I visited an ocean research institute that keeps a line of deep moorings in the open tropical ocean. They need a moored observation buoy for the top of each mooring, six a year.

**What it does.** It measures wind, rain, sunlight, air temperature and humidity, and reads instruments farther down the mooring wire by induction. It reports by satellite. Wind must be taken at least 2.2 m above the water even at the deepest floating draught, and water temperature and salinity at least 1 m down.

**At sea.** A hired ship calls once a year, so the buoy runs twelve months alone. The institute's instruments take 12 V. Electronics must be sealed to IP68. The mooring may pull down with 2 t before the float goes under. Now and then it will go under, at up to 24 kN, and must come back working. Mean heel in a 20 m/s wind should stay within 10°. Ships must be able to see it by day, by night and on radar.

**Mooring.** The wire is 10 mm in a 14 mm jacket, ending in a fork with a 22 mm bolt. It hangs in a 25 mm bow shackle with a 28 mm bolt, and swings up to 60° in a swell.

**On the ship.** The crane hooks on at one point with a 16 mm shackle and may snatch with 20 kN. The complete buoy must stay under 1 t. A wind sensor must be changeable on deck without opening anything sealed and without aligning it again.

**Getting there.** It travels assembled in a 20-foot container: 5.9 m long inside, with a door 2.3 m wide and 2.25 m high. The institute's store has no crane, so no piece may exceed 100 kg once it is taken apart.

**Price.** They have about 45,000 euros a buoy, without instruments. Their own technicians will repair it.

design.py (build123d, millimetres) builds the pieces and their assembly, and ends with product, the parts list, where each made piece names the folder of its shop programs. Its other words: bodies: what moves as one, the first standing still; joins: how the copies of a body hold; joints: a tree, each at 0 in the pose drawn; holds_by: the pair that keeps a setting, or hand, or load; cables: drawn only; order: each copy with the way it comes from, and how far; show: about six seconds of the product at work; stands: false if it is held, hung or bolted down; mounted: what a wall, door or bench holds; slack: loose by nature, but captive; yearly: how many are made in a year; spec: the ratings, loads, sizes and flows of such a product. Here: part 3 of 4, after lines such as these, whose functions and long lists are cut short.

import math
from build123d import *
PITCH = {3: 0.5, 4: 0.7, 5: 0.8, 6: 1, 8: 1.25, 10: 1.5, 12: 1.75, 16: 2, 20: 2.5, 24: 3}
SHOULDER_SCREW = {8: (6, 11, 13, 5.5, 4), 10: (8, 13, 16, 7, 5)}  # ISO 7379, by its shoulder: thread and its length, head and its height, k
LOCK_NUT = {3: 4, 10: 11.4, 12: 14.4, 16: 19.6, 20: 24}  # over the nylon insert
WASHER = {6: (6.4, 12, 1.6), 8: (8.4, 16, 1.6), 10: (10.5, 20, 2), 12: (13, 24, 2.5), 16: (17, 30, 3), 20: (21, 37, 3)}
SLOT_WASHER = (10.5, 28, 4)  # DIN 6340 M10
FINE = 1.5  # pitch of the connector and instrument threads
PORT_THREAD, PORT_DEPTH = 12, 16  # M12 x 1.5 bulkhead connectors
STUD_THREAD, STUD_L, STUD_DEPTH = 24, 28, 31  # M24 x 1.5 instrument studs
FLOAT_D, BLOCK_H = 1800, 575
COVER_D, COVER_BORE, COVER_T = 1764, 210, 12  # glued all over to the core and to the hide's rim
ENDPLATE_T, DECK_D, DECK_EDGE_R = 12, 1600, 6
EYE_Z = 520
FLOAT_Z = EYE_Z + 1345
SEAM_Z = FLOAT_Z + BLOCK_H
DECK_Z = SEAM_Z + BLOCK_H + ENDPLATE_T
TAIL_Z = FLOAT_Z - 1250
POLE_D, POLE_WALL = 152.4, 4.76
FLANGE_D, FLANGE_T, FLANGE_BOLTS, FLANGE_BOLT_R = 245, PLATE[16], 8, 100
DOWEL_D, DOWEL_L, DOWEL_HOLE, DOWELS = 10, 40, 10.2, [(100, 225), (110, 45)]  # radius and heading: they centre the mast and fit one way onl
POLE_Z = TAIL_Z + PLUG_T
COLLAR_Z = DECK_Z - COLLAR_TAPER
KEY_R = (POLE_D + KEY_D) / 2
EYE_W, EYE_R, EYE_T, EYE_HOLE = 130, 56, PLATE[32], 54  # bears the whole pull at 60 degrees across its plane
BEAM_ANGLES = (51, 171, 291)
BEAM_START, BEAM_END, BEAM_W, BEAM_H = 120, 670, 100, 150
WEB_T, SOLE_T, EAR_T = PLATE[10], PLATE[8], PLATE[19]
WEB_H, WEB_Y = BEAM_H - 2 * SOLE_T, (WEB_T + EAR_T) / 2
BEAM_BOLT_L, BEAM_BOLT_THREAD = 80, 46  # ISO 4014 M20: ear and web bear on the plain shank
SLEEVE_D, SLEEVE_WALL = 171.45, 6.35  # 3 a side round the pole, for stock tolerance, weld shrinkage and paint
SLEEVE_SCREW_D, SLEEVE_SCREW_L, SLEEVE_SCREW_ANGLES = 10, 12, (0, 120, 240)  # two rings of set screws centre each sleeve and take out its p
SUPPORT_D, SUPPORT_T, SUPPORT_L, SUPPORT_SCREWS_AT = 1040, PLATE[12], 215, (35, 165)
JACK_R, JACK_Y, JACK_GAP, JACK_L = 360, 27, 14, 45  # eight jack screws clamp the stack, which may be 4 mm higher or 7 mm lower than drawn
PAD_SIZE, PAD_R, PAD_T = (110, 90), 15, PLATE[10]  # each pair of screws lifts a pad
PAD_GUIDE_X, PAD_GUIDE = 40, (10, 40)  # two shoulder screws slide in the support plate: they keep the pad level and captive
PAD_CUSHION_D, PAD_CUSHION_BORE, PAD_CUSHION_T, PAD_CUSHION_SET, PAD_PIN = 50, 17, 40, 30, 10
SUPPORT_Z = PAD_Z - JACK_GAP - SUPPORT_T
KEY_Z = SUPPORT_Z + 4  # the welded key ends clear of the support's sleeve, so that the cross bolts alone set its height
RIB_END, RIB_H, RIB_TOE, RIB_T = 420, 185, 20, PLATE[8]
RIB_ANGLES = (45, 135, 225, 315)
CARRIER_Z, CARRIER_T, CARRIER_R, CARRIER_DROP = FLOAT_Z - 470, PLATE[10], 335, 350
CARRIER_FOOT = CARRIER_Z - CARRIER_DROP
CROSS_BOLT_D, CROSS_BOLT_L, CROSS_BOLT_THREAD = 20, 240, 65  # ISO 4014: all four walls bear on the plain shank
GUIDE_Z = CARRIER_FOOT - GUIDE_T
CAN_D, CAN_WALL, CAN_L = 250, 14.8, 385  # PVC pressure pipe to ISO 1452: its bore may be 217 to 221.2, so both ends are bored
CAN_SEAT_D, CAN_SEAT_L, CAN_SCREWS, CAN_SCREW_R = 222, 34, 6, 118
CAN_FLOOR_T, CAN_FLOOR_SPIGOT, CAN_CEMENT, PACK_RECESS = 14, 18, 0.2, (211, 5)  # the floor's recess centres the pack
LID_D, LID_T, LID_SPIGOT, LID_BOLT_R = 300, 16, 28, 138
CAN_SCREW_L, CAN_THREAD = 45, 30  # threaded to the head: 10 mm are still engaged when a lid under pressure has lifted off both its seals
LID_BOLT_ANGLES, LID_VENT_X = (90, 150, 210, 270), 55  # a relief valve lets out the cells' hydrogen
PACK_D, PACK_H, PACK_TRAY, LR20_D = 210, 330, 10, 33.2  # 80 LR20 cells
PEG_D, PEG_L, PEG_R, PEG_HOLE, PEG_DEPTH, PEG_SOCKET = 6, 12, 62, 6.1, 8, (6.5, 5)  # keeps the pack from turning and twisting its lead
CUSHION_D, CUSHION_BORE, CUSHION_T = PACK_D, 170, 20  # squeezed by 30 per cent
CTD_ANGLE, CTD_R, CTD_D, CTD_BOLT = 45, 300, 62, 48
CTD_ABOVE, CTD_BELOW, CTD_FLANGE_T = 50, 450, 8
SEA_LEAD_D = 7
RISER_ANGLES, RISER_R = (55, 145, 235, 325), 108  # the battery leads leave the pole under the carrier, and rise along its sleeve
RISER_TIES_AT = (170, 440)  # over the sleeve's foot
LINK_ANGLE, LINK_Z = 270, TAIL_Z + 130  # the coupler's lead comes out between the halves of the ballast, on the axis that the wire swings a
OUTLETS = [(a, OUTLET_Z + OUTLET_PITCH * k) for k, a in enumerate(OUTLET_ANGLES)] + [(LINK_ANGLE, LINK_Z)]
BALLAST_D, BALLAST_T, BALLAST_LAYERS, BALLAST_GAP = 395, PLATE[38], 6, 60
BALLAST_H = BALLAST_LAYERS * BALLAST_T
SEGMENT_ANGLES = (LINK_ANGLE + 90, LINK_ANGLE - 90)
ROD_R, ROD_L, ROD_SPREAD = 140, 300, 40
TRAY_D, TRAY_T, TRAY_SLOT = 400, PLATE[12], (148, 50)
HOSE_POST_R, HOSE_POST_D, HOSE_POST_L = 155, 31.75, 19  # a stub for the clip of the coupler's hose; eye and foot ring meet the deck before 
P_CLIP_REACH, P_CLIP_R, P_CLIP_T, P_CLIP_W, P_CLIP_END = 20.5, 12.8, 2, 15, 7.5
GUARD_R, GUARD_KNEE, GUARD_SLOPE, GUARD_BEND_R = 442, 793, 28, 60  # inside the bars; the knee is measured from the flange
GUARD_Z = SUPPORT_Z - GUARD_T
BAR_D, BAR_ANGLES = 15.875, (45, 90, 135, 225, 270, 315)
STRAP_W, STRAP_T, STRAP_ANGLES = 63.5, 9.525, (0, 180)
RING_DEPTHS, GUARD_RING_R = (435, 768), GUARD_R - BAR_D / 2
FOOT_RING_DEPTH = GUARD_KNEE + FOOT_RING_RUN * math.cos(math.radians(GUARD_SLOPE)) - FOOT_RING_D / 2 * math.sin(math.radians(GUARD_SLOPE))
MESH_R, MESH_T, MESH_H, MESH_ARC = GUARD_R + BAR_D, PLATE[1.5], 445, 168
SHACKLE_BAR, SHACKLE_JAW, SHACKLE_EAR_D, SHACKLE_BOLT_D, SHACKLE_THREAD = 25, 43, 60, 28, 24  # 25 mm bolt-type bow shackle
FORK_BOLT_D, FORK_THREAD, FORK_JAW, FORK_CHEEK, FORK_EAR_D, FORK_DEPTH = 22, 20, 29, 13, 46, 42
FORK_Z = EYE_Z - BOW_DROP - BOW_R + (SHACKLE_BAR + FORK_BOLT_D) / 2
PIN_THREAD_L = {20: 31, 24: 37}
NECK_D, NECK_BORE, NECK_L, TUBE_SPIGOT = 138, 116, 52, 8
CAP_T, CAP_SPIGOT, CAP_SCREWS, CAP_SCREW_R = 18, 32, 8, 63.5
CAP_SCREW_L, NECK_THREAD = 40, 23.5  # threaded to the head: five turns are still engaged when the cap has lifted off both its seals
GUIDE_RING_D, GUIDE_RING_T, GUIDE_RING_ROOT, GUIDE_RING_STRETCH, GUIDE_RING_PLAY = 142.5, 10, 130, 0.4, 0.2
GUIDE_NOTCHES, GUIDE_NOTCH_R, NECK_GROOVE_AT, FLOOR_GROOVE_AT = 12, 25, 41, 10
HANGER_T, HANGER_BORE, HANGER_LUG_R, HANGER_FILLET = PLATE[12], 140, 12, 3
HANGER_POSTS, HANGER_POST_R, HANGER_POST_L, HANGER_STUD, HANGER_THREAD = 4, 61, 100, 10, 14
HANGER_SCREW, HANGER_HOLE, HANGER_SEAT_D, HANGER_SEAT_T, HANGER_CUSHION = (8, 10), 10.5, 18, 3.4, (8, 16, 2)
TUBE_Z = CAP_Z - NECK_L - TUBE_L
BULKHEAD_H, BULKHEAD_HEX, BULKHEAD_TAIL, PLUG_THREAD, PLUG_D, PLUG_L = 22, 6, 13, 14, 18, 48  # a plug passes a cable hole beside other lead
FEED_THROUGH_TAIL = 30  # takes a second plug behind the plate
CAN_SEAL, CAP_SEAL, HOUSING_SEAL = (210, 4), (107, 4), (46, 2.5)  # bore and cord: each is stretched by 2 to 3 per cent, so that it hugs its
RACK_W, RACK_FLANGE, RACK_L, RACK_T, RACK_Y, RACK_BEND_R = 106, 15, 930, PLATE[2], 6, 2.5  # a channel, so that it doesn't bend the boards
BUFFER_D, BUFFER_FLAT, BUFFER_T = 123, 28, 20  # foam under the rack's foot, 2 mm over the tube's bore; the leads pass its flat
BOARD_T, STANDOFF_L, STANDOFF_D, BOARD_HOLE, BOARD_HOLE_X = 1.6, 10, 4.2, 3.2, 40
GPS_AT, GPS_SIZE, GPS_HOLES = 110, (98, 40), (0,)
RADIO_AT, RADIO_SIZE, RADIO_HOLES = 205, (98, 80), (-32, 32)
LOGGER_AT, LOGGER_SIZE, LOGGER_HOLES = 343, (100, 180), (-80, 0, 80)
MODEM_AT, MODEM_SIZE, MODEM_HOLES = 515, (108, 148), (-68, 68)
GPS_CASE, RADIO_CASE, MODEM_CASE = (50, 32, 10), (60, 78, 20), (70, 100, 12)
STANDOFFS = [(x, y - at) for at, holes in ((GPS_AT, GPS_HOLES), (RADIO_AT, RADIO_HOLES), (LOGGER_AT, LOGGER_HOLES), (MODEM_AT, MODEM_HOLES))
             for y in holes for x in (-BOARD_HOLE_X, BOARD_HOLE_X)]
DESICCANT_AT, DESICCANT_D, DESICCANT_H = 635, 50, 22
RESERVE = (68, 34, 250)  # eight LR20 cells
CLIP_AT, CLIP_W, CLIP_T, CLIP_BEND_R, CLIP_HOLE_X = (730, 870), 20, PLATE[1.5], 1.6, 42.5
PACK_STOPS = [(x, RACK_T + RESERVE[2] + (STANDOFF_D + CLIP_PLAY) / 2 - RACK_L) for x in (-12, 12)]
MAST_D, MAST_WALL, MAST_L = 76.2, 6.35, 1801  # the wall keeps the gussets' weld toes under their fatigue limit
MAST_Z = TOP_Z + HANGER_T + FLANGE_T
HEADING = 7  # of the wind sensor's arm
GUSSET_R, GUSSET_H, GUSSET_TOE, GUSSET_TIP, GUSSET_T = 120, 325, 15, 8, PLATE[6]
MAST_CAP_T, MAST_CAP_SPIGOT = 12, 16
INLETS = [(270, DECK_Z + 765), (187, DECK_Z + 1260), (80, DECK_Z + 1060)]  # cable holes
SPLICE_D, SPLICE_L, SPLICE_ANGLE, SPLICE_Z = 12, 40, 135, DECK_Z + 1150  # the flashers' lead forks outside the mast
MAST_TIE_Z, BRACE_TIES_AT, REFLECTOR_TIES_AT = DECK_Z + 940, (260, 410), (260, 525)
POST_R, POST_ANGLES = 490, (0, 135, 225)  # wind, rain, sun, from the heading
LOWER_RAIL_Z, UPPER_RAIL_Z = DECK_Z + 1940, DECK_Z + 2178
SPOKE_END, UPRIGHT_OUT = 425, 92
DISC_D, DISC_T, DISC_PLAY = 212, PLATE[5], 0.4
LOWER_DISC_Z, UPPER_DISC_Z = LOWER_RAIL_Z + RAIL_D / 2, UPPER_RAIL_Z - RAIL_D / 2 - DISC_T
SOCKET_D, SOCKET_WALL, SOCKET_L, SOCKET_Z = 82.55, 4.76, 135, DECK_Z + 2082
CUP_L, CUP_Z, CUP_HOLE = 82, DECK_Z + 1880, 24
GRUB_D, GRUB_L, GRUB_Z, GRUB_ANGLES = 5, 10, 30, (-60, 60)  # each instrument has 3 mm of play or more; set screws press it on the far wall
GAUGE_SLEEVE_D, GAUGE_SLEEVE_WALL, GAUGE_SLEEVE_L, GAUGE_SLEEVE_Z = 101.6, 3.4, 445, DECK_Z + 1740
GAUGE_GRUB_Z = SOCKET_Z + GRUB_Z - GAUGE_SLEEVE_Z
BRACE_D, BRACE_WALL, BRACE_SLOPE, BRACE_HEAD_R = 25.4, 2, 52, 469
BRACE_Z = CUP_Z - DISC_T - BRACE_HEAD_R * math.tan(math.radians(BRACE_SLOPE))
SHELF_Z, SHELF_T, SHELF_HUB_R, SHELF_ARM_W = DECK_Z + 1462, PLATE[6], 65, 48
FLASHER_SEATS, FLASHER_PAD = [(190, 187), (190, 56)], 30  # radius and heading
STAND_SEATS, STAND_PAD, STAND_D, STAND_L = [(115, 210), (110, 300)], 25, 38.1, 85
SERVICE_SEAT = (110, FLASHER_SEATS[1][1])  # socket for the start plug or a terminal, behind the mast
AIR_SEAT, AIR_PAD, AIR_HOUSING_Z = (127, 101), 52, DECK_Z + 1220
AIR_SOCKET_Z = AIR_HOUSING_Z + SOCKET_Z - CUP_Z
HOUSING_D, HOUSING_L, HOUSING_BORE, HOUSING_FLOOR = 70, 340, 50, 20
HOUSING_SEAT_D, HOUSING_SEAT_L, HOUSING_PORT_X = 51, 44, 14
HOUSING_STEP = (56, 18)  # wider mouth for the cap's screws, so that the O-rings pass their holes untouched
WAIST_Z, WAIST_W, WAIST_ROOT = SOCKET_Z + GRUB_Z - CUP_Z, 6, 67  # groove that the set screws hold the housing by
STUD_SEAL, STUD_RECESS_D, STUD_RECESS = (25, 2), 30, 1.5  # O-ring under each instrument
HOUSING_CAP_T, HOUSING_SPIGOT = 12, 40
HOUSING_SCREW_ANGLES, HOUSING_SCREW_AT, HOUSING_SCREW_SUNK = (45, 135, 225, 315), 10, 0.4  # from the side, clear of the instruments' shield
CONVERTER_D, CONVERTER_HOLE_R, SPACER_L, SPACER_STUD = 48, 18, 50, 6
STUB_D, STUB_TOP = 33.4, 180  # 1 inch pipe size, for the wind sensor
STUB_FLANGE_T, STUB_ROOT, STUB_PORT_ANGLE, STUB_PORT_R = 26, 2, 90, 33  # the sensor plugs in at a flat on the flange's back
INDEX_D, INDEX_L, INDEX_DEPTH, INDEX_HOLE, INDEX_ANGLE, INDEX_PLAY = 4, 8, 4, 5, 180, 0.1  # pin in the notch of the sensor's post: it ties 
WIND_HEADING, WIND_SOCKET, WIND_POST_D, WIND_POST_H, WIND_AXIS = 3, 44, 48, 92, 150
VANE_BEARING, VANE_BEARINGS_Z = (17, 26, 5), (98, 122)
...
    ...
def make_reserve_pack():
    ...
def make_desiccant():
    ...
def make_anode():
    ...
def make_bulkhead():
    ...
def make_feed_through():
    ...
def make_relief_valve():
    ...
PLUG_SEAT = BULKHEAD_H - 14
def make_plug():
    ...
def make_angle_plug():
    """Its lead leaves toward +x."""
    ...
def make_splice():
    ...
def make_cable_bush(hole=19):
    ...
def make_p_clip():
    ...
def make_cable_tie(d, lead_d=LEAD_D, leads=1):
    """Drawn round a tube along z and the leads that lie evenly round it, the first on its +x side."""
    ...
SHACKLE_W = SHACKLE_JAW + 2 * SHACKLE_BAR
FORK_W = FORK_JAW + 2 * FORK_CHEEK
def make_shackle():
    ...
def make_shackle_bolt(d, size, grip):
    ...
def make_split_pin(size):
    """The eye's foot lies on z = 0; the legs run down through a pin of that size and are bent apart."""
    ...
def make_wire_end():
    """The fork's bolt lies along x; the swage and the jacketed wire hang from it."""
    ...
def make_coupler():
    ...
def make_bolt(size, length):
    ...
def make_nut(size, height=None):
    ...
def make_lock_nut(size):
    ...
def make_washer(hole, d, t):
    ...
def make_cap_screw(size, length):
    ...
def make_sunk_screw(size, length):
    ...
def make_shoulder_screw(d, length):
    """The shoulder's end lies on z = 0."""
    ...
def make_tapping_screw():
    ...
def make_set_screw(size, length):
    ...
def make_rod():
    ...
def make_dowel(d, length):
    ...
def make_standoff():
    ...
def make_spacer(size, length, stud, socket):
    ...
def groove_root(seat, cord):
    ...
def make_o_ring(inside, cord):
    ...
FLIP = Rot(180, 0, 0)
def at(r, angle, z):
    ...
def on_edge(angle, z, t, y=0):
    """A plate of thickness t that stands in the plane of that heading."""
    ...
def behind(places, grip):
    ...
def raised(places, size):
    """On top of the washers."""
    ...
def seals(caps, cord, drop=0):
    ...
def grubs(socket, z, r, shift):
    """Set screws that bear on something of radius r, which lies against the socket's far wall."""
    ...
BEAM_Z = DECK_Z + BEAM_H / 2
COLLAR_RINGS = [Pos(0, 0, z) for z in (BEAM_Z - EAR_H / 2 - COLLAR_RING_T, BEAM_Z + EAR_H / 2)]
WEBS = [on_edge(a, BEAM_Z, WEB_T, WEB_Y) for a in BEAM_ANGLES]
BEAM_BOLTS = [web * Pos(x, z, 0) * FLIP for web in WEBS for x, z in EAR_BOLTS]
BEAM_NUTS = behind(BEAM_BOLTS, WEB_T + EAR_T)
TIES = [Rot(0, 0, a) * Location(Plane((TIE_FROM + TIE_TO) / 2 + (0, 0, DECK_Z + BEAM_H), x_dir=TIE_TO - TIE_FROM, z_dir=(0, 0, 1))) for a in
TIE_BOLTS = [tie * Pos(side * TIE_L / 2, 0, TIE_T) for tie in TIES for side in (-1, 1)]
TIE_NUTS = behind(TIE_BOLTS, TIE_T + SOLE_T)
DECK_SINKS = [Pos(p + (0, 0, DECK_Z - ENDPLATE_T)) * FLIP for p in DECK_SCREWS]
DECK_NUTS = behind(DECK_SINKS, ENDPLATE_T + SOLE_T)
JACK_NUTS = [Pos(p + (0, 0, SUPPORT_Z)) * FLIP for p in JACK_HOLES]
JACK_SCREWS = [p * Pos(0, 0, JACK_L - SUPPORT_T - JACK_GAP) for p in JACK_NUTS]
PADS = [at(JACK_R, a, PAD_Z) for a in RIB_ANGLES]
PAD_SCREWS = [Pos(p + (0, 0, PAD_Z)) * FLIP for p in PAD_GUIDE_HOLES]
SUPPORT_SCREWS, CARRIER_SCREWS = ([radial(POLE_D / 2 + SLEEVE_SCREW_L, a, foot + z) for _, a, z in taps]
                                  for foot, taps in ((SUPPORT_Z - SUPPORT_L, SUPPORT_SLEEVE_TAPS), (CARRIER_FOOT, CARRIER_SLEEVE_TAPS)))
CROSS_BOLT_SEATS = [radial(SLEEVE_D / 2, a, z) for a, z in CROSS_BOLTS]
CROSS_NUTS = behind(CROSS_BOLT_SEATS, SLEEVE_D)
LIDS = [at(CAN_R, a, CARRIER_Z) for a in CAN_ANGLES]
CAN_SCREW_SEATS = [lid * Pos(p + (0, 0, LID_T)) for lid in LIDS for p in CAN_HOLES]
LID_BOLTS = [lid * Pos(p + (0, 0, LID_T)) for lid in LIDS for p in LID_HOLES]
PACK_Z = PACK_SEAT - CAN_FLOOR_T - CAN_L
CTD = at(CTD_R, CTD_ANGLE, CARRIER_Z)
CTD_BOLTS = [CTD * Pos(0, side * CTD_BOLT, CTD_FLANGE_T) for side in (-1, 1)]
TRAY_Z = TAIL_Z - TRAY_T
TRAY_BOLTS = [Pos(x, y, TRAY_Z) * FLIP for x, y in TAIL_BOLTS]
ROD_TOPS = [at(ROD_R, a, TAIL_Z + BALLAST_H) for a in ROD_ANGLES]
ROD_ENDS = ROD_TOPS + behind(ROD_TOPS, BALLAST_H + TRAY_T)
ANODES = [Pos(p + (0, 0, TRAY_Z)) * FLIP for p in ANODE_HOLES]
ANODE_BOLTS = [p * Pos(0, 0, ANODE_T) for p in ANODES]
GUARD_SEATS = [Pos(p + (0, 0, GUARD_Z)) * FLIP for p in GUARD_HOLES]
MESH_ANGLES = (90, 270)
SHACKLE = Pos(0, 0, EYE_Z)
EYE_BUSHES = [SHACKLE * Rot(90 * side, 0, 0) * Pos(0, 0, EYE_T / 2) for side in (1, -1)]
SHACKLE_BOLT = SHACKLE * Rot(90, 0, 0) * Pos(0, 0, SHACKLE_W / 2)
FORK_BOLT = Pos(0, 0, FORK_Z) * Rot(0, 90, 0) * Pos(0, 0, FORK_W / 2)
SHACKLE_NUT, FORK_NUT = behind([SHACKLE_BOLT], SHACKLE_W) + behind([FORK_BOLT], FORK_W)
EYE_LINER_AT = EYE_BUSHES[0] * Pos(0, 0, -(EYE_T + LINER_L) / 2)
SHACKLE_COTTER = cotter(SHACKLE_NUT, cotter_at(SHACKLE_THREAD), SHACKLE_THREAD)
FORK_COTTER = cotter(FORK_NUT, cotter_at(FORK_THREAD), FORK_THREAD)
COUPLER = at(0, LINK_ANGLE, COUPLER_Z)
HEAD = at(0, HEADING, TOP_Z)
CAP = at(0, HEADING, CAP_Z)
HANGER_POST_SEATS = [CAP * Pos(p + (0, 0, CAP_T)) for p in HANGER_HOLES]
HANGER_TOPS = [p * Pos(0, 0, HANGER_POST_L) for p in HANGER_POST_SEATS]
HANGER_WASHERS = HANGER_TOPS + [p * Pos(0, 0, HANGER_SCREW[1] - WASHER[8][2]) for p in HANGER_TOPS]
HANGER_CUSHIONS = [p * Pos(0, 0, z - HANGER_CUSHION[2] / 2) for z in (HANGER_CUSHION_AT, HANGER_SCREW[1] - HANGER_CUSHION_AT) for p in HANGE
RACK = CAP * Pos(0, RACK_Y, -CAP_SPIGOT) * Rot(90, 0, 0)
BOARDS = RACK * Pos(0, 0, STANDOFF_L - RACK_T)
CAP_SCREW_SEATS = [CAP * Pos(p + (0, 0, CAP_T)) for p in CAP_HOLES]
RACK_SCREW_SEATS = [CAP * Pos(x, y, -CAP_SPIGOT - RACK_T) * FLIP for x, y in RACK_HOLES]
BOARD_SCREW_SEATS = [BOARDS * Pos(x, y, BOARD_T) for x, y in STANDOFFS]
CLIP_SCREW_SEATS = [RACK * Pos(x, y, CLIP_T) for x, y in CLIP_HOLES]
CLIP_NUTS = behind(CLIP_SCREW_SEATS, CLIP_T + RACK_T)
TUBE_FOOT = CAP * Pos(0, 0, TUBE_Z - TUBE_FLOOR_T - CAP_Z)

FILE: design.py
GUIDE_RINGS = [p * Pos(0, 0, z - GUIDE_RING_T / 2) for p, z in ((CAP, -NECK_GROOVE_AT), (TUBE_FOOT, FLOOR_GROOVE_AT))]
MAST_BOLTS = [HEAD * Pos(p + (0, 0, HANGER_T + FLANGE_T)) for p in FLANGE_HOLES]
MAST_NUTS = behind(MAST_BOLTS, HANGER_T + 2 * FLANGE_T)

ARMS = [HEADING + a for a in POST_ANGLES]
WIND_ARM, RAIN_ARM, SUN_ARM = ARMS
BRACES = [at(0, a, BRACE_Z) * Rot(0, -BRACE_SLOPE, 0) for a in ARMS]
GUSSET_ANGLES = [HEADING + 90 * k for k in range(4)]
SHELF_TOP = SHELF_Z + SHELF_T
SOCKETS = [at(POST_R, WIND_ARM, SOCKET_Z), at(POST_R, SUN_ARM, SOCKET_Z), at(*AIR_SEAT, AIR_SOCKET_Z)]
CUPS = [at(POST_R, a, CUP_Z) for a in (WIND_ARM, SUN_ARM)]
HOUSINGS = [p * Pos(-HOUSING_SHIFT, 0, 0) for p in (*CUPS, at(*AIR_SEAT, AIR_HOUSING_Z))]
HOUSING_CAPS = [p * Pos(0, 0, HOUSING_L) for p in HOUSINGS]
STUB = HOUSING_CAPS[0]
SUN_SEAT, AIR_PROBE = [p * Pos(0, 0, HOUSING_CAP_T) for p in HOUSING_CAPS[1:]]
HOUSING_SINKS = [cap * radial(HOUSING_D / 2 - HOUSING_SCREW_SUNK, a, -HOUSING_SCREW_AT) for cap in HOUSING_CAPS for a in HOUSING_SCREW_ANGLES]
SPACERS = [cap * Pos(p - (0, 0, HOUSING_SPIGOT)) * FLIP for cap in HOUSING_CAPS for p in CONVERTER_HOLES]
CONVERTERS = [cap * Pos(0, 0, -HOUSING_SPIGOT - SPACER_L - BOARD_T) for cap in HOUSING_CAPS]
SPACERS += [p * Pos(0, 0, SPACER_L + BOARD_T) for p in SPACERS[:2]]  # the compass hangs under the wind sensor's converter
COMPASS = CONVERTERS[0] * Pos(0, 0, -SPACER_L - BOARD_T)
CONVERTER_SCREW_SEATS = [p * Pos(0, 0, SPACER_L + BOARD_T) for p in SPACERS[-2:] + SPACERS[2:-2]]
INDEX_PIN = STUB * radial(STUB_D / 2 - INDEX_DEPTH, INDEX_ANGLE, INDEX_Z)
GAUGE_SLEEVE = at(POST_R, RAIN_ARM, GAUGE_SLEEVE_Z)
GAUGE = GAUGE_SLEEVE * Pos(-GAUGE_SHIFT, 0, GAUGE_SLEEVE_L)
GRUBS = [p for socket in SOCKETS for p in grubs(socket, GRUB_Z, WAIST_ROOT / 2, HOUSING_SHIFT)] + grubs(GAUGE_SLEEVE, GAUGE_GRUB_Z, GAUGE_D / 2, GAUGE_SHIFT)
FLASHERS = [at(r, a, SHELF_TOP) for r, a in FLASHER_SEATS]
STANDS = [at(r, a, SHELF_TOP) for r, a in STAND_SEATS]
DATA_ANTENNA = Pos(0, 0, MAST_Z + MAST_L + MAST_CAP_T)
CLAMPS = [BRACES[0] * Pos(s, 0, 0) * Rot(0, -90, 0) for s in CLAMP_AT]
CLAMP_SCREW_SEATS = [clamp * Pos(x, -CLAMP_EAR_T, 0) * Rot(90, 0, 0) for clamp in CLAMPS for x in CLAMP_BOLTS]
P_CLIP = at(HOSE_POST_R, LINK_ANGLE, TRAY_Z - HOSE_POST_L) * FLIP * Rot(0, 0, 90) * Pos(P_CLIP_REACH, 0, 0)
P_CLIP_SEAT = P_CLIP * Pos(0, 0, P_CLIP_T)
MAST_TIE = at(0, HEADING - 15, MAST_TIE_Z)
BRACE_TIES = [BRACES[k] * Location(Plane((s, 0, 0), x_dir=(0, side, 0), z_dir=(1, 0, 0))) for k, side in ((2, -1), (1, 1)) for s in BRACE_TIES_AT]
REFLECTOR_TIES = [BRACES[0] * Location(Plane((s, 0, -REFLECTOR_OFFSET), x_dir=(0, 1, 0), z_dir=(1, 0, 0))) for s in REFLECTOR_TIES_AT]
SPLICE_TIE = at(0, SPLICE_ANGLE, SPLICE_Z)
SPLICE = SPLICE_TIE * Pos((MAST_D + SPLICE_D) / 2, 0, 0)
RISER_TIES = [at(0, RISER_ANGLES[0], CARRIER_FOOT + z) for z in RISER_TIES_AT]
CTD_TIE = at(CTD_R, CTD_ANGLE, CARRIER_FOOT + RISER_TIES_AT[0]) * Rot(0, 0, 180)
POLE_GRIPS = [radial(POLE_D / 2, a, z) for a, z in OUTLETS]
CARRIER_GRIPS = [at(*riser, CARRIER_Z) for riser in RISERS] + [at(*riser, GUIDE_Z) * FLIP for riser in RISERS]
LEAD_GRIPS = POLE_GRIPS + CARRIER_GRIPS
MAST_BUSHES = [radial(MAST_D / 2, a, z) for a, z in INLETS]
CABLE_BUSHES = [*MAST_BUSHES, at(*STAND_SEATS[0], SHELF_Z) * FLIP]

WIND_POST = STUB * Pos(0, 0, STUB_TOP - WIND_SOCKET)
VANE = WIND_POST * Pos(0, 0, WIND_AXIS) * Rot(0, 0, WIND_HEADING)
ROTOR = VANE * Rot(0, 90, 0)

CAP_PORTS = [CAP * Pos(p + (0, 0, CAP_T)) for p in CAP_PORT_HOLES]
FLOOR_PORTS = [TUBE_FOOT * Pos(p) * FLIP for p in FLOOR_PORT_HOLES]
LID_PORTS = [lid * Pos(0, 0, LID_T) for lid in LIDS]
HOUSING_PORTS = [p * Pos(HOUSING_PORT_X, 0, 0) * FLIP for p in HOUSINGS]
CTD_PORT, GAUGE_PORT = CTD * Pos(0, 0, CTD_ABOVE), GAUGE * Pos(0, 0, -GAUGE_BELOW) * FLIP
VALVES = [FLOOR_PORTS[-1]] + [p * Pos(LID_VENT_X, 0, 0) for p in LID_PORTS]
WIND_PORT = STUB * radial(STUB_PORT_R, STUB_PORT_ANGLE, STUB_PORT_Z) * Rot(0, 0, 90)
FLASHER_PORTS = behind(FLASHERS, FLASHER_TAIL - BULKHEAD_H)
CONNECTORS = CAP_PORTS + FLOOR_PORTS[:-1] + LID_PORTS + HOUSING_PORTS + [CTD_PORT, GAUGE_PORT, WIND_PORT]
LINK_PORT, SERVICE_PORT = FEED_THROUGHS = [at(RISER_R, LINK_ANGLE, TRAY_Z) * FLIP, at(*SERVICE_SEAT, SHELF_TOP)]
LINK_BACK, SERVICE_BACK = behind(FEED_THROUGHS, FEED_THROUGH_TAIL - BULKHEAD_H)
PLUGS, ANGLE_PLUGS = CONNECTORS[:-1] + [LINK_BACK, SERVICE_BACK, *FLASHER_PORTS], [WIND_PORT, LINK_PORT]

if __name__ == "__main__":
    core, cover, pad, pad_cushion, segment = make_float_core(), make_core_cover(), make_jack_pad(), make_pad_cushion(), make_ballast_segment()
    ear, web, sole, top, tie = make_beam_ear(), make_beam_web(), make_beam_sole(), make_beam_top(), make_deck_tie()
    rib, gusset, bush = make_support_rib(), make_gusset(), make_eye_bush()
    can, can_floor, lid, pack, cushion = make_can(), make_can_floor(), make_can_lid(), make_battery_pack(), make_pack_cushion()
    bar, strap, ring, mesh = make_guard_bar(), make_guard_strap(), make_guard_ring(), make_mesh_panel()
    cup_brace, hoop, spoke, upright = make_brace(), make_hoop(), make_spoke(), make_upright()
    post_disc, gauge_disc, socket, cup, cup_floor = make_post_disc(), make_gauge_disc(), make_socket(), make_cup(), make_cup_floor()
    housing, housing_cap, converter, stand = make_housing(), make_housing_cap(), make_converter_board(), make_antenna_stand()
    clip, flasher, lens = make_pack_clip(), make_flasher(), make_flasher_lens()
    saddle, clamp_cap = make_clamp_saddle(), make_clamp_cap()
    bulkhead, plug, cable_bush, anode = make_bulkhead(), make_plug(), make_cable_bush(), make_anode()
    standoff, spacer, set_screw, rod = make_standoff(), make_spacer(3, SPACER_L, SPACER_STUD, SPACER_STUD), make_set_screw(GRUB_D, GRUB_L), make_rod()
    washer = {size: make_washer(*sizes) for size, sizes in WASHER.items()}
    nut = {size: make_lock_nut(size) for size in LOCK_NUT}
    assembly = Compound(children=[
        Pos(0, 0, POLE_Z) * make_pole_tube(),  # Pole tube-1
        HEAD * Pos(0, 0, -FLANGE_T) * make_pole_flange(),  # Pole flange-1
        Pos(0, 0, TAIL_Z) * make_tail_plug(),  # Tail plug-1
        on_edge(0, EYE_Z, EYE_T) * make_tail_eye(),  # Tail eye-1
        *[p * bush for p in EYE_BUSHES],  # Eye bush
        EYE_LINER_AT * make_eye_liner(),  # Eye liner-1
        Pos(KEY_R, 0, KEY_Z) * make_float_key(),  # Float key-1
        Pos(0, 0, COLLAR_Z) * make_pole_collar(),  # Pole collar-1
        *[p * make_collar_ring() for p in COLLAR_RINGS],  # Collar ring
        *[on_edge(a, BEAM_Z, EAR_T) * ear for a in BEAM_ANGLES],  # Beam ear
        *[p * web for p in WEBS],  # Beam web
        *[Rot(0, 0, a) * Pos(0, WEB_Y, DECK_Z) * sole for a in BEAM_ANGLES],  # Beam sole
        *[Rot(0, 0, a) * Pos(0, WEB_Y, DECK_Z + BEAM_H - SOLE_T) * top for a in BEAM_ANGLES],  # Beam top
        *[p * washer[20] for p in BEAM_BOLTS + BEAM_NUTS],  # Beam washer
        *[p * make_bolt(20, BEAM_BOLT_L) for p in raised(BEAM_BOLTS, 20)],  # Beam bolt
        *[p * nut[20] for p in raised(BEAM_NUTS, 20)],  # Beam nut
        *[p * tie for p in TIES],  # Deck tie
        *[p * washer[12] for p in TIE_BOLTS + TIE_NUTS],  # Tie washer
        *[p * make_bolt(12, 40) for p in raised(TIE_BOLTS, 12)],  # Tie bolt
        *[p * nut[12] for p in raised(TIE_NUTS, 12)],  # Tie nut
        Pos(0, 0, DECK_Z - ENDPLATE_T) * make_deck_plate(),  # Deck plate-1
        *[p * make_sunk_screw(10, 40) for p in DECK_SINKS],  # Endplate screw
        *[p * make_washer(*SLOT_WASHER) for p in DECK_NUTS],  # Endplate washer
        *[p * Pos(0, 0, SLOT_WASHER[2]) * nut[10] for p in DECK_NUTS],  # Endplate nut
        Pos(0, 0, SEAM_Z) * make_upper_block(),  # Upper float block-1
        Pos(0, 0, SEAM_Z) * FLIP * make_lower_block(),  # Lower float block-1
        *[Pos(0, 0, SEAM_Z) * side * core for side in (Pos(), FLIP)],  # Float core

        *[Pos(0, 0, z) * cover for z in (SEAM_Z, SEAM_Z - COVER_T)],  # Core cover
        Pos(0, 0, FLOAT_Z - ENDPLATE_T) * make_bottom_plate(),  # Bottom plate-1
        Pos(0, 0, SUPPORT_Z) * make_support_plate(),  # Support plate-1
        Pos(0, 0, SUPPORT_Z - SUPPORT_L) * make_support_sleeve(),  # Support sleeve-1
        *[on_edge(a, SUPPORT_Z, RIB_T) * rib for a in RIB_ANGLES],  # Support rib
        *[p * make_set_screw(SLEEVE_SCREW_D, SLEEVE_SCREW_L) for p in SUPPORT_SCREWS + CARRIER_SCREWS],  # Sleeve screw
        *[p * washer[CROSS_BOLT_D] for p in CROSS_BOLT_SEATS + CROSS_NUTS],  # Cross washer
        *[p * make_bolt(CROSS_BOLT_D, CROSS_BOLT_L) for p in raised(CROSS_BOLT_SEATS, CROSS_BOLT_D)],  # Cross bolt
        *[p * nut[CROSS_BOLT_D] for p in raised(CROSS_NUTS, CROSS_BOLT_D)],  # Cross nut
        *[p * pad for p in PADS],  # Jack pad
        *[p * Pos(0, 0, PAD_T - (PAD_CUSHION_T - PAD_CUSHION_SET) * 2 / 3) * pad_cushion for p in PADS],  # Pad cushion
        *[p * Pos(0, 0, PAD_T) * make_cap_screw(PAD_PIN, PAD_PIN) for p in PADS],  # Cushion screw
        *[p * make_shoulder_screw(*PAD_GUIDE) for p in PAD_SCREWS],  # Pad screw
        *[p * make_bolt(12, JACK_L) for p in JACK_SCREWS],  # Jack screw
        *[p * make_nut(12) for p in JACK_NUTS],  # Jack nut
        Pos(0, 0, CARRIER_Z - CARRIER_T) * make_carrier_top(),  # Carrier top-1
        Pos(0, 0, CARRIER_FOOT) * make_carrier_sleeve(),  # Carrier sleeve-1
        Pos(0, 0, GUIDE_Z) * make_carrier_guide(),  # Carrier guide-1
        *[p * Pos(0, 0, -CAN_L) * can for p in LIDS],  # Can
        *[p * Pos(0, 0, -CAN_L - CAN_FLOOR_T) * can_floor for p in LIDS],  # Can floor
        *[p * Pos(PEG_R, 0, PACK_Z - PEG_DEPTH) * make_dowel(PEG_D, PEG_L) for p in LIDS],  # Pack peg
        *[p * Pos(0, 0, PACK_Z) * pack for p in LIDS],  # Battery pack
        *[p * Pos(0, 0, (PACK_Z + PACK_H - LID_SPIGOT - CUSHION_T) / 2) * cushion for p in LIDS],  # Pack cushion
        *[p * lid for p in LIDS],  # Can lid
        *[p * make_o_ring(groove_root(CAN_SEAT_D, 4), 4) for p in seals(LIDS, 4)],  # Can O-ring
        *[p * washer[6] for p in CAN_SCREW_SEATS],  # Can washer
        *[p * make_bolt(6, CAN_SCREW_L) for p in raised(CAN_SCREW_SEATS, 6)],  # Can screw
        *[p * washer[8] for p in LID_BOLTS],  # Lid washer
        *[p * make_bolt(8, 30) for p in raised(LID_BOLTS, 8)],  # Lid bolt
        CTD * make_ctd(),  # CTD recorder-1
        *[p * washer[8] for p in CTD_BOLTS],  # Recorder washer
        *[p * make_bolt(8, 20) for p in raised(CTD_BOLTS, 8)],  # Recorder bolt
        Pos(0, 0, TRAY_Z) * make_ballast_plate(),  # Ballast plate-1
        P_CLIP * FLIP * make_hose_post(),  # Hose post-1
        *[p * washer[12] for p in TRAY_BOLTS],  # Tail washer
        *[p * make_bolt(12, 40) for p in raised(TRAY_BOLTS, 12)],  # Tail bolt
        *[at(0, a, TAIL_Z + k * BALLAST_T) * segment for k in range(BALLAST_LAYERS) for a in SEGMENT_ANGLES],  # Ballast segment
        *[p * Pos(0, 0, (ROD_L - BALLAST_H - TRAY_T) / 2) * rod for p in ROD_TOPS],  # Ballast rod
        *[p * washer[16] for p in ROD_ENDS],  # Ballast washer
        *[p * nut[16] for p in raised(ROD_ENDS, 16)],  # Ballast nut
        *[p * anode for p in ANODES],  # Anode
        *[p * washer[10] for p in ANODE_BOLTS],  # Anode washer
        *[p * make_bolt(10, 40) for p in raised(ANODE_BOLTS, 10)],  # Anode bolt
        Pos(0, 0, GUARD_Z) * make_guard_flange(),  # Guard flange-1
        *[at(GUARD_R + BAR_D / 2, a, GUARD_Z) * bar for a in BAR_ANGLES],  # Guard bar
        *[at(GUARD_R + STRAP_T / 2, a, GUARD_Z) * strap for a in STRAP_ANGLES],  # Guard strap
        *[Pos(0, 0, GUARD_Z - depth) * ring for depth in RING_DEPTHS],  # Guard ring
        Pos(0, 0, GUARD_Z - FOOT_RING_DEPTH) * make_foot_ring(),  # Foot ring-1
        *[at(0, a, GUARD_Z - MESH_H / 2) * mesh for a in MESH_ANGLES],  # Mesh panel
        *[p * washer[10] for p in GUARD_SEATS],  # Guard washer
        *[p * make_bolt(10, 20) for p in raised(GUARD_SEATS, 10)],  # Guard bolt
        SHACKLE * make_shackle(),  # Shackle-1
        SHACKLE_BOLT * make_shackle_bolt(SHACKLE_BOLT_D, SHACKLE_THREAD, SHACKLE_W),  # Shackle bolt-1
        Pos(0, 0, FORK_Z) * make_wire_end(),  # Wire end-1
        FORK_BOLT * make_shackle_bolt(FORK_BOLT_D, FORK_THREAD, FORK_W),  # Fork bolt-1
        SHACKLE_NUT * make_nut(SHACKLE_THREAD),  # Shackle nut-1
        FORK_NUT * make_nut(FORK_THREAD),  # Fork nut-1
        SHACKLE_COTTER * make_split_pin(SHACKLE_THREAD),  # Shackle split pin-1
        FORK_COTTER * make_split_pin(FORK_THREAD),  # Split pin-1
        COUPLER * make_coupler(),  # Inductive coupler-1
        Pos(0, 0, TUBE_Z) * make_electronics_tube(),  # Electronics tube-1
        CAP * FLIP * make_tube_neck(),  # Tube neck-1
        TUBE_FOOT * make_tube_floor(),  # Tube floor-1
        *[p * make_guide_ring() for p in GUIDE_RINGS],  # Guide ring
        CAP * make_tube_cap(),  # Tube cap-1
        *[p * make_o_ring(groove_root(NECK_BORE, 4), 4) for p in seals([CAP], 4)],  # Cap O-ring
        *[p * make_bolt(5, CAP_SCREW_L) for p in CAP_SCREW_SEATS],  # Cap screw
        *[p * make_spacer(6, HANGER_POST_L, HANGER_STUD, HANGER_THREAD) for p in HANGER_POST_SEATS],  # Hanger post
        HEAD * make_hanger_ring(),  # Hanger ring-1
        *[p * washer[8] for p in HANGER_WASHERS],  # Hanger washer
        *[p * make_washer(*HANGER_CUSHION) for p in HANGER_CUSHIONS],  # Hanger cushion
        *[p * make_shoulder_screw(*HANGER_SCREW) for p in HANGER_TOPS],  # Hanger screw
        *[HEAD * Pos(p + (0, 0, (HANGER_T - DOWEL_L) / 2)) * make_dowel(DOWEL_D, DOWEL_L) for p in DOWEL_HOLES],  # Dowel
        *[p * make_relief_valve() for p in VALVES],  # Relief valve
        RACK * make_rack(),  # Rack-1
        CAP * Pos(0, 0, -CAP_SPIGOT - RACK_L - BUFFER_T) * make_rack_buffer(),  # Rack buffer-1
        *[p * make_cap_screw(5, 12) for p in RACK_SCREW_SEATS],  # Rack screw
        *[RACK * Pos(x, y, -RACK_T) * standoff for x, y in STANDOFFS + PACK_STOPS],  # Standoff
        BOARDS * Pos(0, -GPS_AT) * make_module(GPS_SIZE, GPS_HOLES, GPS_CASE),  # GPS receiver-1
        BOARDS * Pos(0, -RADIO_AT) * make_module(RADIO_SIZE, RADIO_HOLES, RADIO_CASE),  # Satellite transmitter-1
        BOARDS * Pos(0, -LOGGER_AT) * make_logger_board(),  # Logger board-1
        BOARDS * Pos(0, -MODEM_AT) * make_module(MODEM_SIZE, MODEM_HOLES, MODEM_CASE),  # Inductive modem-1
        *[p * make_cap_screw(3, 6) for p in BOARD_SCREW_SEATS + CONVERTER_SCREW_SEATS],  # Board screw
        RACK * Pos(0, -DESICCANT_AT) * make_desiccant(),  # Desiccant-1
        RACK * Pos(0, RACK_T - RACK_L, RESERVE[1] / 2) * Rot(-90, 0, 0) * make_reserve_pack(),  # Reserve pack-1
        *[RACK * Pos(0, -depth) * clip for depth in CLIP_AT],  # Pack clip
        *[p * make_cap_screw(3, 10) for p in CLIP_SCREW_SEATS],  # Clip screw
        *[p * nut[3] for p in CLIP_NUTS],  # Clip nut
        *[p * bulkhead for p in CONNECTORS],  # Bulkhead connector
        *[p * make_feed_through() for p in FEED_THROUGHS],  # Feed-through
        *[p * plug for p in PLUGS],  # Plug
        *[p * make_angle_plug() for p in ANGLE_PLUGS],  # Angle plug
        SERVICE_PORT * plug,  # Start plug-1
        *[p * cable_bush for p in CABLE_BUSHES],  # Cable bush
        *[p * make_cable_bush(SEA_LEAD_D) for p in LEAD_GRIPS],  # Lead grip
        HEAD * Pos(0, 0, HANGER_T) * make_mast_flange(),  # Mast flange-1
        Pos(0, 0, MAST_Z) * make_mast_tube(),  # Mast tube-1
        *[on_edge(a, MAST_Z, GUSSET_T) * gusset for a in GUSSET_ANGLES],  # Gusset
        DATA_ANTENNA * FLIP * make_mast_cap(),  # Mast cap-1
        *[p * washer[12] for p in MAST_BOLTS + MAST_NUTS],  # Mast washer
        *[p * make_bolt(12, 70) for p in raised(MAST_BOLTS, 12)],  # Mast bolt
        *[p * nut[12] for p in raised(MAST_NUTS, 12)],  # Mast nut
        Pos(0, 0, SHELF_Z) * make_shelf(),  # Shelf-1
        *[p * stand for p in STANDS],  # Antenna stand
        *[BRACES[k] * cup_brace for k in (0, 2)],  # Brace
        BRACES[1] * make_gauge_brace(),  # Gauge brace-1
        *[at(0, HEADING, z) * hoop for z in (LOWER_RAIL_Z, UPPER_RAIL_Z)],  # Hoop
        *[at(0, a, z) * spoke for z in (LOWER_RAIL_Z, UPPER_RAIL_Z) for a in ARMS],  # Spoke
        *[at(POST_R, a, z) * post_disc for z in (LOWER_DISC_Z, UPPER_DISC_Z) for a in (WIND_ARM, SUN_ARM)],  # Post disc
        *[at(POST_R, RAIN_ARM, z) * gauge_disc for z in (LOWER_DISC_Z, UPPER_DISC_Z)],  # Gauge disc
        *[at(POST_R + UPRIGHT_OUT, a, LOWER_DISC_Z + DISC_T) * upright for a in ARMS],  # Upright
        *[p * socket for p in SOCKETS],  # Socket
        *[p * cup for p in CUPS],  # Cup
        *[p * Pos(0, 0, -DISC_T) * cup_floor for p in CUPS],  # Cup floor
        GAUGE_SLEEVE * make_gauge_sleeve(),  # Gauge sleeve-1
        *[p * set_screw for p in GRUBS],  # Set screw
        *[p * housing for p in HOUSINGS],  # Housing
        *[p * housing_cap for p in HOUSING_CAPS[1:]],  # Housing cap
        *[p * make_o_ring(groove_root(HOUSING_SEAT_D, 2.5), 2.5) for p in seals(HOUSING_CAPS, 2.5, HOUSING_STEP[1])],  # Housing O-ring
        *[p * Pos(0, 0, -STUD_RECESS / 2) * make_o_ring(*STUD_SEAL) for p in (SUN_SEAT, AIR_PROBE)],  # Stud O-ring
        *[p * make_sunk_screw(4, 16) for p in HOUSING_SINKS],  # Housing screw
        *[p * spacer for p in SPACERS],  # Spacer
        *[p * converter for p in CONVERTERS],  # Converter board
        COMPASS * make_compass(),  # Compass-1
        STUB * make_wind_stub(),  # Wind stub-1
        INDEX_PIN * make_dowel(INDEX_D, INDEX_L),  # Index pin-1
        WIND_POST * make_wind_post(),  # Wind post-1
        WIND_POST * make_wind_potentiometer(),  # Wind potentiometer-1
        WIND_POST * make_wind_coil(),  # Wind coil-1
        *[WIND_POST * Pos(0, 0, z) * make_inner_ring(*VANE_BEARING) for z in VANE_BEARINGS_Z],  # Vane bearing inner
        *[WIND_POST * Pos(0, 0, z) * make_outer_ring(*VANE_BEARING) for z in VANE_BEARINGS_Z],  # Vane bearing outer
        VANE * make_wind_vane(),  # Wind vane-1
        VANE * make_wind_nose(),  # Wind nose-1
        *[ROTOR * Pos(0, 0, x) * make_outer_ring(*ROTOR_BEARING) for x in ROTOR_BEARINGS_X],  # Rotor bearing outer
        *[ROTOR * Pos(0, 0, x) * make_inner_ring(*ROTOR_BEARING) for x in ROTOR_BEARINGS_X],  # Rotor bearing inner
        ROTOR * make_propeller_shaft(),  # Propeller shaft-1
        ROTOR * Pos(0, 0, PROPELLER_X) * make_propeller(),  # Propeller-1
        SUN_SEAT * make_radiometer(),  # Radiometer-1
        SUN_SEAT * Pos(0, 0, 42) * make_radiometer_dome(),  # Radiometer dome-1
        AIR_PROBE * make_air_probe(),  # Air probe-1
        GAUGE * make_rain_gauge(),  # Rain gauge-1
        DATA_ANTENNA * make_radome(86, 62),  # Data antenna-1
        STANDS[0] * Pos(0, 0, STAND_L) * make_radome(50, 45),  # GPS antenna-1
        STANDS[1] * Pos(0, 0, STAND_L) * make_radome(50, 50),  # Position transmitter-1
        *[p * flasher for p in FLASHERS],  # Flasher
        *[p * Pos(0, 0, 56) * lens for p in FLASHERS],  # Flasher lens
        *[p * make_nut(20, 10) for p in behind(FLASHERS, SHELF_T)],  # Flasher nut
        BRACES[0] * Pos(REFLECTOR_START, 0, -REFLECTOR_OFFSET) * Rot(0, 90, 0) * make_reflector(),  # Radar reflector-1
        *[p * saddle for p in CLAMPS],  # Clamp saddle
        *[p * FLIP * clamp_cap for p in CLAMPS],  # Clamp cap
        *[p * make_tapping_screw() for p in CLAMP_SCREW_SEATS],  # Clamp screw
        P_CLIP * make_p_clip(),  # P-clip-1
        P_CLIP_SEAT * washer[6],  # P-clip washer-1
        *[p * make_cap_screw(6, 16) for p in raised([P_CLIP_SEAT], 6)],  # P-clip screw
        MAST_TIE * make_cable_tie(MAST_D),  # Mast tie-1
        *[p * make_cable_tie(BRACE_D) for p in BRACE_TIES],  # Brace tie
        *[p * make_cable_tie(REFLECTOR_D) for p in REFLECTOR_TIES],  # Reflector tie
        SPLICE * make_splice(),  # Lead splice-1
        SPLICE_TIE * make_cable_tie(MAST_D, SPLICE_D),  # Splice tie-1
        *[p * make_cable_tie(SLEEVE_D, SEA_LEAD_D, len(RISER_ANGLES)) for p in RISER_TIES],  # Riser tie
        CTD_TIE * make_cable_tie(CTD_D, SEA_LEAD_D),  # Recorder tie-1
    ])


# The product

YELLOW, NAVY, BLUE, GREY = "#f2cc00 paint", "#2a2b55 paint", "#1f4f8f paint", "#8a8c8e paint"
STAINLESS = "stainless steel 316"
DUPLEX = "duplex stainless steel 2205"  # for all that the crane lifts by: it yields at 450 MPa, and 316 at 205


def made(name, material, finish, **more):
    return {name: {"folder": name.lower().replace(" ", "_"), "material": material, "finish": finish, **more}}


def all_made(finish, *names, material=STAINLESS):
    return {key: piece for name in names for key, piece in made(name, material, finish).items()}


def standard(**parts):
    """Fasteners are A4 stainless."""
    return {name.replace("_", " "): {"bought": part, "material": STAINLESS, "finish": "stainless steel"} for name, part in parts.items()}


def unit(name, material, finish, grams, *threads):
    return {"bought": name, "material": material, "finish": finish, "grams": grams, **({"threads": list(threads)} if threads else {})}


def thread(male, d, pitch, z0, z1):
    return {"male": male, "d": d, "pitch": pitch, "from": [0, 0, z0], "to": [0, 0, z1]}


def tapped_plate(places, d, pitch, t):
    return [{"male": False, "d": d, "pitch": pitch, "from": [p.X, p.Y, 0], "to": [p.X, p.Y, t]} for p in places]


def shoulder_screw(d, length, grams):
    size, tail = SHOULDER_SCREW[d][:2]
    return unit(f"shoulder screw {d} x {length}, M{size}, ISO 7379, A4", STAINLESS, "stainless steel", grams, thread(True, size, PITCH[size], -2 * PITCH[size], -tail))


def nose_thread(male):
    return {"male": male, "d": NOSE_THREAD, "pitch": FINE, "from": [NOSE_X, 0, 0], "to": [NOSE_X + NOSE_SPIGOT, 0, 0]}


def named(name, numbers):
    """Copies by their numbers; a count stands for all from 1."""
    return [f"{name}-{k}" for k in (range(1, numbers + 1) if isinstance(numbers, int) else numbers)]


def joined(how, first, *others):
    return [[first, other, how] for other in others]


def point(place, x=0, y=0, z=0):
    return (place * Pos(x, y, z)).position


def way(place):
    return point(place, z=1) - place.position


ABOVE, BELOW = Vector(0, 0, 1), Vector(0, 0, -1)


def put(copies, side=None, travel=60):
    step = {"put": [copies] if isinstance(copies, str) else copies}
    return step if side is None else {**step, "from": side, "travel": travel}


def fit(name, places, travel=60, first=1):
    """Each copy comes in along the z of its place."""
    steps = {}
    for k, place in enumerate(places, first):
        steps.setdefault(tuple(round(v, 6) for v in way(place)), []).append(f"{name}-{k}")
    return [put(copies, side, travel) for side, copies in steps.items()]


def reach_in(name, places, travel=60, first=1):
    """Each copy comes in from outside toward the main pole, and then along the z of its place."""
    return [{"put": [f"{name}-{k}"], "path": [way(place) * travel, Vector(place.position.X, place.position.Y).normalized() * FLOAT_D / 2]} for k, place in enumerate(places, first)]


def bolting(name, heads, nuts, length, how=fit, free=30):
    """Washer and bolt from one side, washer and nut from the other."""
    return [*how(f"{name} washer", heads, 20), *how(f"{name} bolt", heads, length + 10), *how(f"{name} washer", nuts, free, len(heads) + 1), *how(f"{name} nut", nuts, free)]


def connectors(places):
    return fit("Bulkhead connector", places, 25, CONNECTORS.index(places[0]) + 1)


def plugs(places, how=fit):
    return how("Plug", places, 25, PLUGS.index(places[0]) + 1)


def group(name, *steps):
    return {"group": name, "steps": list(steps)}


def lead(d, finish, *corners):
    """A cable through corner points, with bends of four diameters' radius where there is room."""
    runs = [b - a for a, b in zip(corners, corners[1:])]
    through = [["buoy", corners[0], runs[0].normalized()]]
    for corner, before, after in zip(corners[1:], runs, runs[1:]):
        back = min(max(4 * d * math.tan(math.radians(before.get_angle(after)) / 2), d), 0.48 * before.length, 0.48 * after.length)
        through += [["buoy", corner - before.normalized() * back, before.normalized()], ["buoy", corner + after.normalized() * back, after.normalized()]]
    return {"d": d, "finish": finish, "through": through + [["buoy", corners[-1], runs[-1].normalized()]]}


STUD = thread(True, STUD_THREAD, FINE, 0, -STUD_L)
PORT_STUD = thread(True, PORT_THREAD, FINE, 0, -BULKHEAD_TAIL)
PLUG_SLEEVE = thread(False, PLUG_THREAD, FINE, PLUG_SEAT, BULKHEAD_H)
WIND_SENSOR = "marine wind monitor, 180 mm propeller and vane, 0 to 60 m/s, with band clamp and orientation notch for 34 mm pipe"
RADIOMETER = "pyranometer 285 to 2800 nm with sun shield and amplifier, 5 V, output 0 to 2.5 V"
FLASHER = "marine LED flasher 12 V 1.5 W, red, with daylight switch and a connector in its stud"

PIECES = {
    **made("Upper float block", "foam", "#f2cc00 plastic"),
    **made("Lower float block", "foam", "#2a2b55 plastic"),
    **made("Core cover", "foam", "#2a2b55 plastic"),
    **all_made("white plastic", "Pack cushion", "Rack buffer", material="foam"),
    **made("Guide ring", "rubber EPDM", "black rubber"),
    **made("Deck plate", "phenolic laminate", YELLOW),
    **made("Bottom plate", "phenolic laminate", NAVY),
    **all_made(YELLOW, "Pole collar", "Beam web", "Beam sole", "Beam top", "Beam ear", "Collar ring", "Deck tie", material=DUPLEX),
    **all_made(YELLOW, "Pole flange", "Hanger ring", "Mast flange", "Mast tube", "Gusset", "Mast cap", "Antenna stand",
               "Brace", "Gauge brace", "Hoop", "Spoke", "Upright", "Post disc", "Gauge disc", "Socket", "Cup", "Cup floor", "Gauge sleeve"),
    **made("Pole tube", DUPLEX, BLUE),
    **all_made(BLUE, "Float key", "Tail plug", "Tail eye", "Carrier top", "Carrier sleeve", "Carrier guide", "Hose post", "Guard bar", "Guard strap", "Guard ring", "Foot ring"),
    **made("Shelf", STAINLESS, YELLOW, threads=tapped_plate([polar(*SERVICE_SEAT)], PLUG_THREAD, FINE, SHELF_T)),
    **made("Ballast plate", STAINLESS, BLUE, threads=tapped_plate([LINK_HOLE], PLUG_THREAD, FINE, TRAY_T) + tapped_plate(ANODE_HOLES, 10, PITCH[10], TRAY_T)),
    **made("Support plate", STAINLESS, NAVY, threads=tapped_plate(JACK_HOLES, 12, PITCH[12], SUPPORT_T) + tapped_plate(GUARD_HOLES, 10, PITCH[10], SUPPORT_T)),
    **all_made(NAVY, "Support sleeve", "Support rib", "Jack pad", "Guard flange"),
    **made("Mesh panel", STAINLESS, GREY),
    **made("Ballast segment", "mild steel S235", "zinc steel"),
    **all_made("stainless steel", "Electronics tube", "Tube neck", "Tube floor", "Tube cap"),
    **all_made("black plastic", "Can", "Can floor", "Can lid", material="PVC"),
    **made("Eye bush", "phenolic laminate", "#6b4a2b plastic"),
    **made("Eye liner", "alloy steel 42CrMo4", "zinc steel"),
    **made("Housing", "acetal (POM)", "black plastic"),
    **made("Housing cap", "aluminium 6061-T6", "black anodised aluminium", threads=[thread(False, STUD_THREAD, FINE, HOUSING_CAP_T - STUD_RECESS, HOUSING_CAP_T - STUD_DEPTH)]),
    **made("Wind stub", "aluminium 6061-T6", "#77777c anodised aluminium"),
    **all_made("black plastic", "Clamp saddle", "Clamp cap", material="PA12"),
    **all_made("aluminium", "Rack", "Pack clip", material="aluminium 5052-H32"),
    **all_made("green", "Logger board", "Converter board", material="FR4"),

    **standard(Beam_washer="ISO7089 M20", Beam_nut="ISO7040 M20", Tie_washer="ISO7089 M12", Tie_bolt="ISO4017 M12x40", Tie_nut="ISO7040 M12",
               Endplate_screw="ISO10642 M10x40", Endplate_nut="ISO7040 M10",
               Sleeve_screw=f"ISO4026 M{SLEEVE_SCREW_D}x{SLEEVE_SCREW_L}", Cross_washer="ISO7089 M20", Cross_nut="ISO7040 M20",
               Jack_screw=f"ISO4017 M12x{JACK_L}", Jack_nut="ISO4032 M12", Cushion_screw=f"ISO4762 M{PAD_PIN}x{PAD_PIN}",
               Pack_peg=f"ISO2338 {PEG_D}x{PEG_L}", Can_washer="ISO7089 M6", Can_screw=f"ISO4017 M6x{CAN_SCREW_L}",
               Lid_washer="ISO7089 M8", Lid_bolt="ISO4017 M8x30", Recorder_washer="ISO7089 M8", Recorder_bolt="ISO4017 M8x20",
               Tail_washer="ISO7089 M12", Tail_bolt="ISO4017 M12x40", Ballast_rod=f"ROD M16x{ROD_L}", Ballast_washer="ISO7089 M16", Ballast_nut="ISO7040 M16",
               Anode_washer="ISO7089 M10", Anode_bolt="ISO4017 M10x40", Guard_washer="ISO7089 M10", Guard_bolt="ISO4017 M10x20",
               Cap_screw=f"ISO4017 M5x{CAP_SCREW_L}", Hanger_washer="ISO7089 M8", Dowel=f"ISO2338 {DOWEL_D}x{DOWEL_L}", Rack_screw="ISO4762 M5x12", Standoff=f"STANDOFF M3x{STANDOFF_L}",
               Board_screw="ISO4762 M3x6", Clip_screw="ISO4762 M3x10", Clip_nut="ISO10511 M3",
               Mast_washer="ISO7089 M12", Mast_bolt="ISO4017 M12x70", Mast_nut="ISO7040 M12", Set_screw=f"ISO4026 M{GRUB_D}x{GRUB_L}", Housing_screw="ISO10642 M4x16",
               Index_pin=f"ISO2338 {INDEX_D}x{INDEX_L}", Flasher_nut="ISO4035 M20x1.5", Clamp_screw=f"TAPPING {CLAMP_SCREW_D}x{CLAMP_SCREW_L}",
               **{"P-clip washer": "ISO7089 M6", "P-clip screw": "ISO4762 M6x16"}),
    # The mooring's nuts are hot-dip galvanised like their bolts, and tapped oversize to suit; their split pins are stainless
    **{name: {"bought": f"ISO4032 M{size}", "material": "steel", "finish": "zinc steel"} for name, size in (("Shackle nut", SHACKLE_THREAD), ("Fork nut", FORK_THREAD))},
    **{name: {"bought": "ORING {}x{}".format(*size), "material": "rubber NBR"}
       for name, size in (("Can O-ring", CAN_SEAL), ("Cap O-ring", CAP_SEAL), ("Housing O-ring", HOUSING_SEAL), ("Stud O-ring", STUD_SEAL))},
    "Float core": unit("two-part polyurethane resin that rises to rigid closed-cell buoyancy foam of 32 kg/m3", "polyurethane resin", "#e8dcb0 plastic", 37900),
    "Beam bolt": unit(f"hexagon bolt ISO 4014 M20 x {BEAM_BOLT_L}, A4-80", STAINLESS, "stainless steel", 265, thread(True, 20, PITCH[20], BEAM_BOLT_THREAD - BEAM_BOLT_L, -BEAM_BOLT_L)),
    "Cross bolt": unit(f"hexagon bolt ISO 4014 M20 x {CROSS_BOLT_L}, A4-70", STAINLESS, "stainless steel", 660,
                       thread(True, CROSS_BOLT_D, PITCH[CROSS_BOLT_D], CROSS_BOLT_THREAD - CROSS_BOLT_L, -CROSS_BOLT_L)),
    "Spacer": unit("male-female hexagon standoff M3 x 50 + 6, 5.5 across flats, brass", "brass", "brass", 11,
                   thread(True, 3, 0.5, -0.75, -SPACER_STUD), thread(False, 3, 0.5, SPACER_L, SPACER_L - SPACER_STUD)),
    "Hanger post": unit("male-female hexagon standoff M6 x 100 + 10, 10 across flats, A4", STAINLESS, "stainless steel", 69,
                        thread(True, 6, 1, -1.5, -HANGER_STUD), thread(False, 6, 1, HANGER_POST_L, HANGER_POST_L - HANGER_THREAD)),
    "Hanger screw": shoulder_screw(*HANGER_SCREW, 11),
    "Hanger cushion": unit("flat rubber washer 8 x 16 x 2, EPDM 70 Shore A", "rubber EPDM", "black rubber", 0.35),
    "Pad screw": shoulder_screw(*PAD_GUIDE, 39),
    "Pad cushion": unit("solid rubber spring DIN 9835, 50 x 17 x 40, chloroprene 70 Shore A, 2.8 kN at 10 mm", "rubber CR", "black rubber", 95),
    "Endplate washer": unit("heavy washer for slots DIN 6340 M10, 28 x 4, A4", STAINLESS, "stainless steel", 17),
    "Battery pack": unit("alkaline battery pack 12 V 150 Ah, 80 x LR20, with a diode in each string and a 3 A fuse", "steel", "#b87333 plastic", 11500),
    "Reserve pack": unit("alkaline battery pack 12 V 15 Ah, 8 x LR20, with a 3 A fuse", "steel", "blue plastic", 1150),
    "Desiccant": unit("silica gel canister 40 g, self-adhesive", "aluminium", "aluminium", 55),
    "GPS receiver": unit("GPS receiver module 3.3 V 0.13 W, 3 mW asleep", "FR4", "tin", 35),
    "Satellite transmitter": unit("Argos-3 satellite transceiver module 401 MHz, 7 to 14 V, 5 W", "aluminium", "aluminium", 170),
    "Inductive modem": unit("surface inductive modem board 108 x 148, 7 to 25 V, 60 mA, RS-232", "FR4", "green plastic", 160),
    "CTD recorder": unit("conductivity, temperature and depth recorder with own cells, RS-232", "titanium", "titanium", 3400, thread(False, PORT_THREAD, FINE, CTD_ABOVE, CTD_ABOVE - PORT_DEPTH)),
    "Anode": unit("zinc disc anode 90 mm", "zinc", "zinc", 1050),
    "Shackle": unit("bow shackle 25 mm, 8.5 t, galvanised", "steel", "zinc steel", 1700),
    "Shackle bolt": unit("shackle bolt 28 mm, galvanised", "steel", "zinc steel", 720,
                         thread(True, SHACKLE_THREAD, PITCH[SHACKLE_THREAD], 1 - SHACKLE_W, -SHACKLE_W - PIN_THREAD_L[SHACKLE_THREAD])),
    "Wire end": unit("jacketed mooring wire 10/14 mm, 60 kN, with swaged fork", "steel", "dark grey plastic", 1400),
    "Fork bolt": unit("fork bolt 22 mm, galvanised", "steel", "zinc steel", 330, thread(True, FORK_THREAD, PITCH[FORK_THREAD], 1 - FORK_W, -FORK_W - PIN_THREAD_L[FORK_THREAD])),
    "Split pin": {**unit("opened split pin ISO1234 5 x 32, in 20 mm pin, A4 stainless", STAINLESS, "stainless steel", 5.7), "set": True},
    "Shackle split pin": {**unit("opened split pin ISO1234 6.3 x 40, in 24 mm pin, A4 stainless", STAINLESS, "stainless steel", 12), "set": True},
    "Inductive coupler": unit("inductive cable coupler, split ferrite of 20 turns in a clamp for 14 mm wire, with bend restrictor", "polyurethane", "black plastic", 650),
    "Relief valve": unit("pressure relief valve M12 x 1.5, 0.7 bar, with face O-ring", STAINLESS, "stainless steel", 25, PORT_STUD),
    "Bulkhead connector": unit("underwater bulkhead connector, keyed, M12 x 1.5, with face O-ring, 4 contacts of 5 A or coaxial", STAINLESS, "stainless steel", 35,
                               PORT_STUD, thread(True, PLUG_THREAD, FINE, BULKHEAD_HEX, BULKHEAD_H)),
    "Feed-through": unit("underwater feed-through connector, keyed, M14 x 1.5, 4 contacts of 5 A", STAINLESS, "stainless steel", 55,
                         thread(True, PLUG_THREAD, FINE, 0, -FEED_THROUGH_TAIL), thread(True, PLUG_THREAD, FINE, BULKHEAD_HEX, BULKHEAD_H)),
    "Plug": unit("underwater cable plug, keyed, with locking sleeve", "polyurethane", "black plastic", 25, PLUG_SLEEVE),
    "Angle plug": unit("underwater cable plug, keyed, with locking sleeve and an elbow that can be turned", "polyurethane", "black plastic", 28, PLUG_SLEEVE),
    "Lead splice": unit("moulded two-way splice for 5 mm leads", "polyurethane", "black plastic", 6),
    "Start plug": unit("underwater shorting plug, keyed, with locking sleeve", "polyurethane", "black plastic", 25, PLUG_SLEEVE),
    "Cable bush": unit("split cable bush for a 25 mm hole", "rubber EPDM", "black rubber", 4),
    "Lead grip": unit("split strain-relief grommet for a 25 mm hole and a 7 mm lead", "rubber EPDM", "black rubber", 8),
    "P-clip": unit("P-clip 20 mm, band 15 wide, rubber-lined, M6", STAINLESS, "stainless steel", 16),
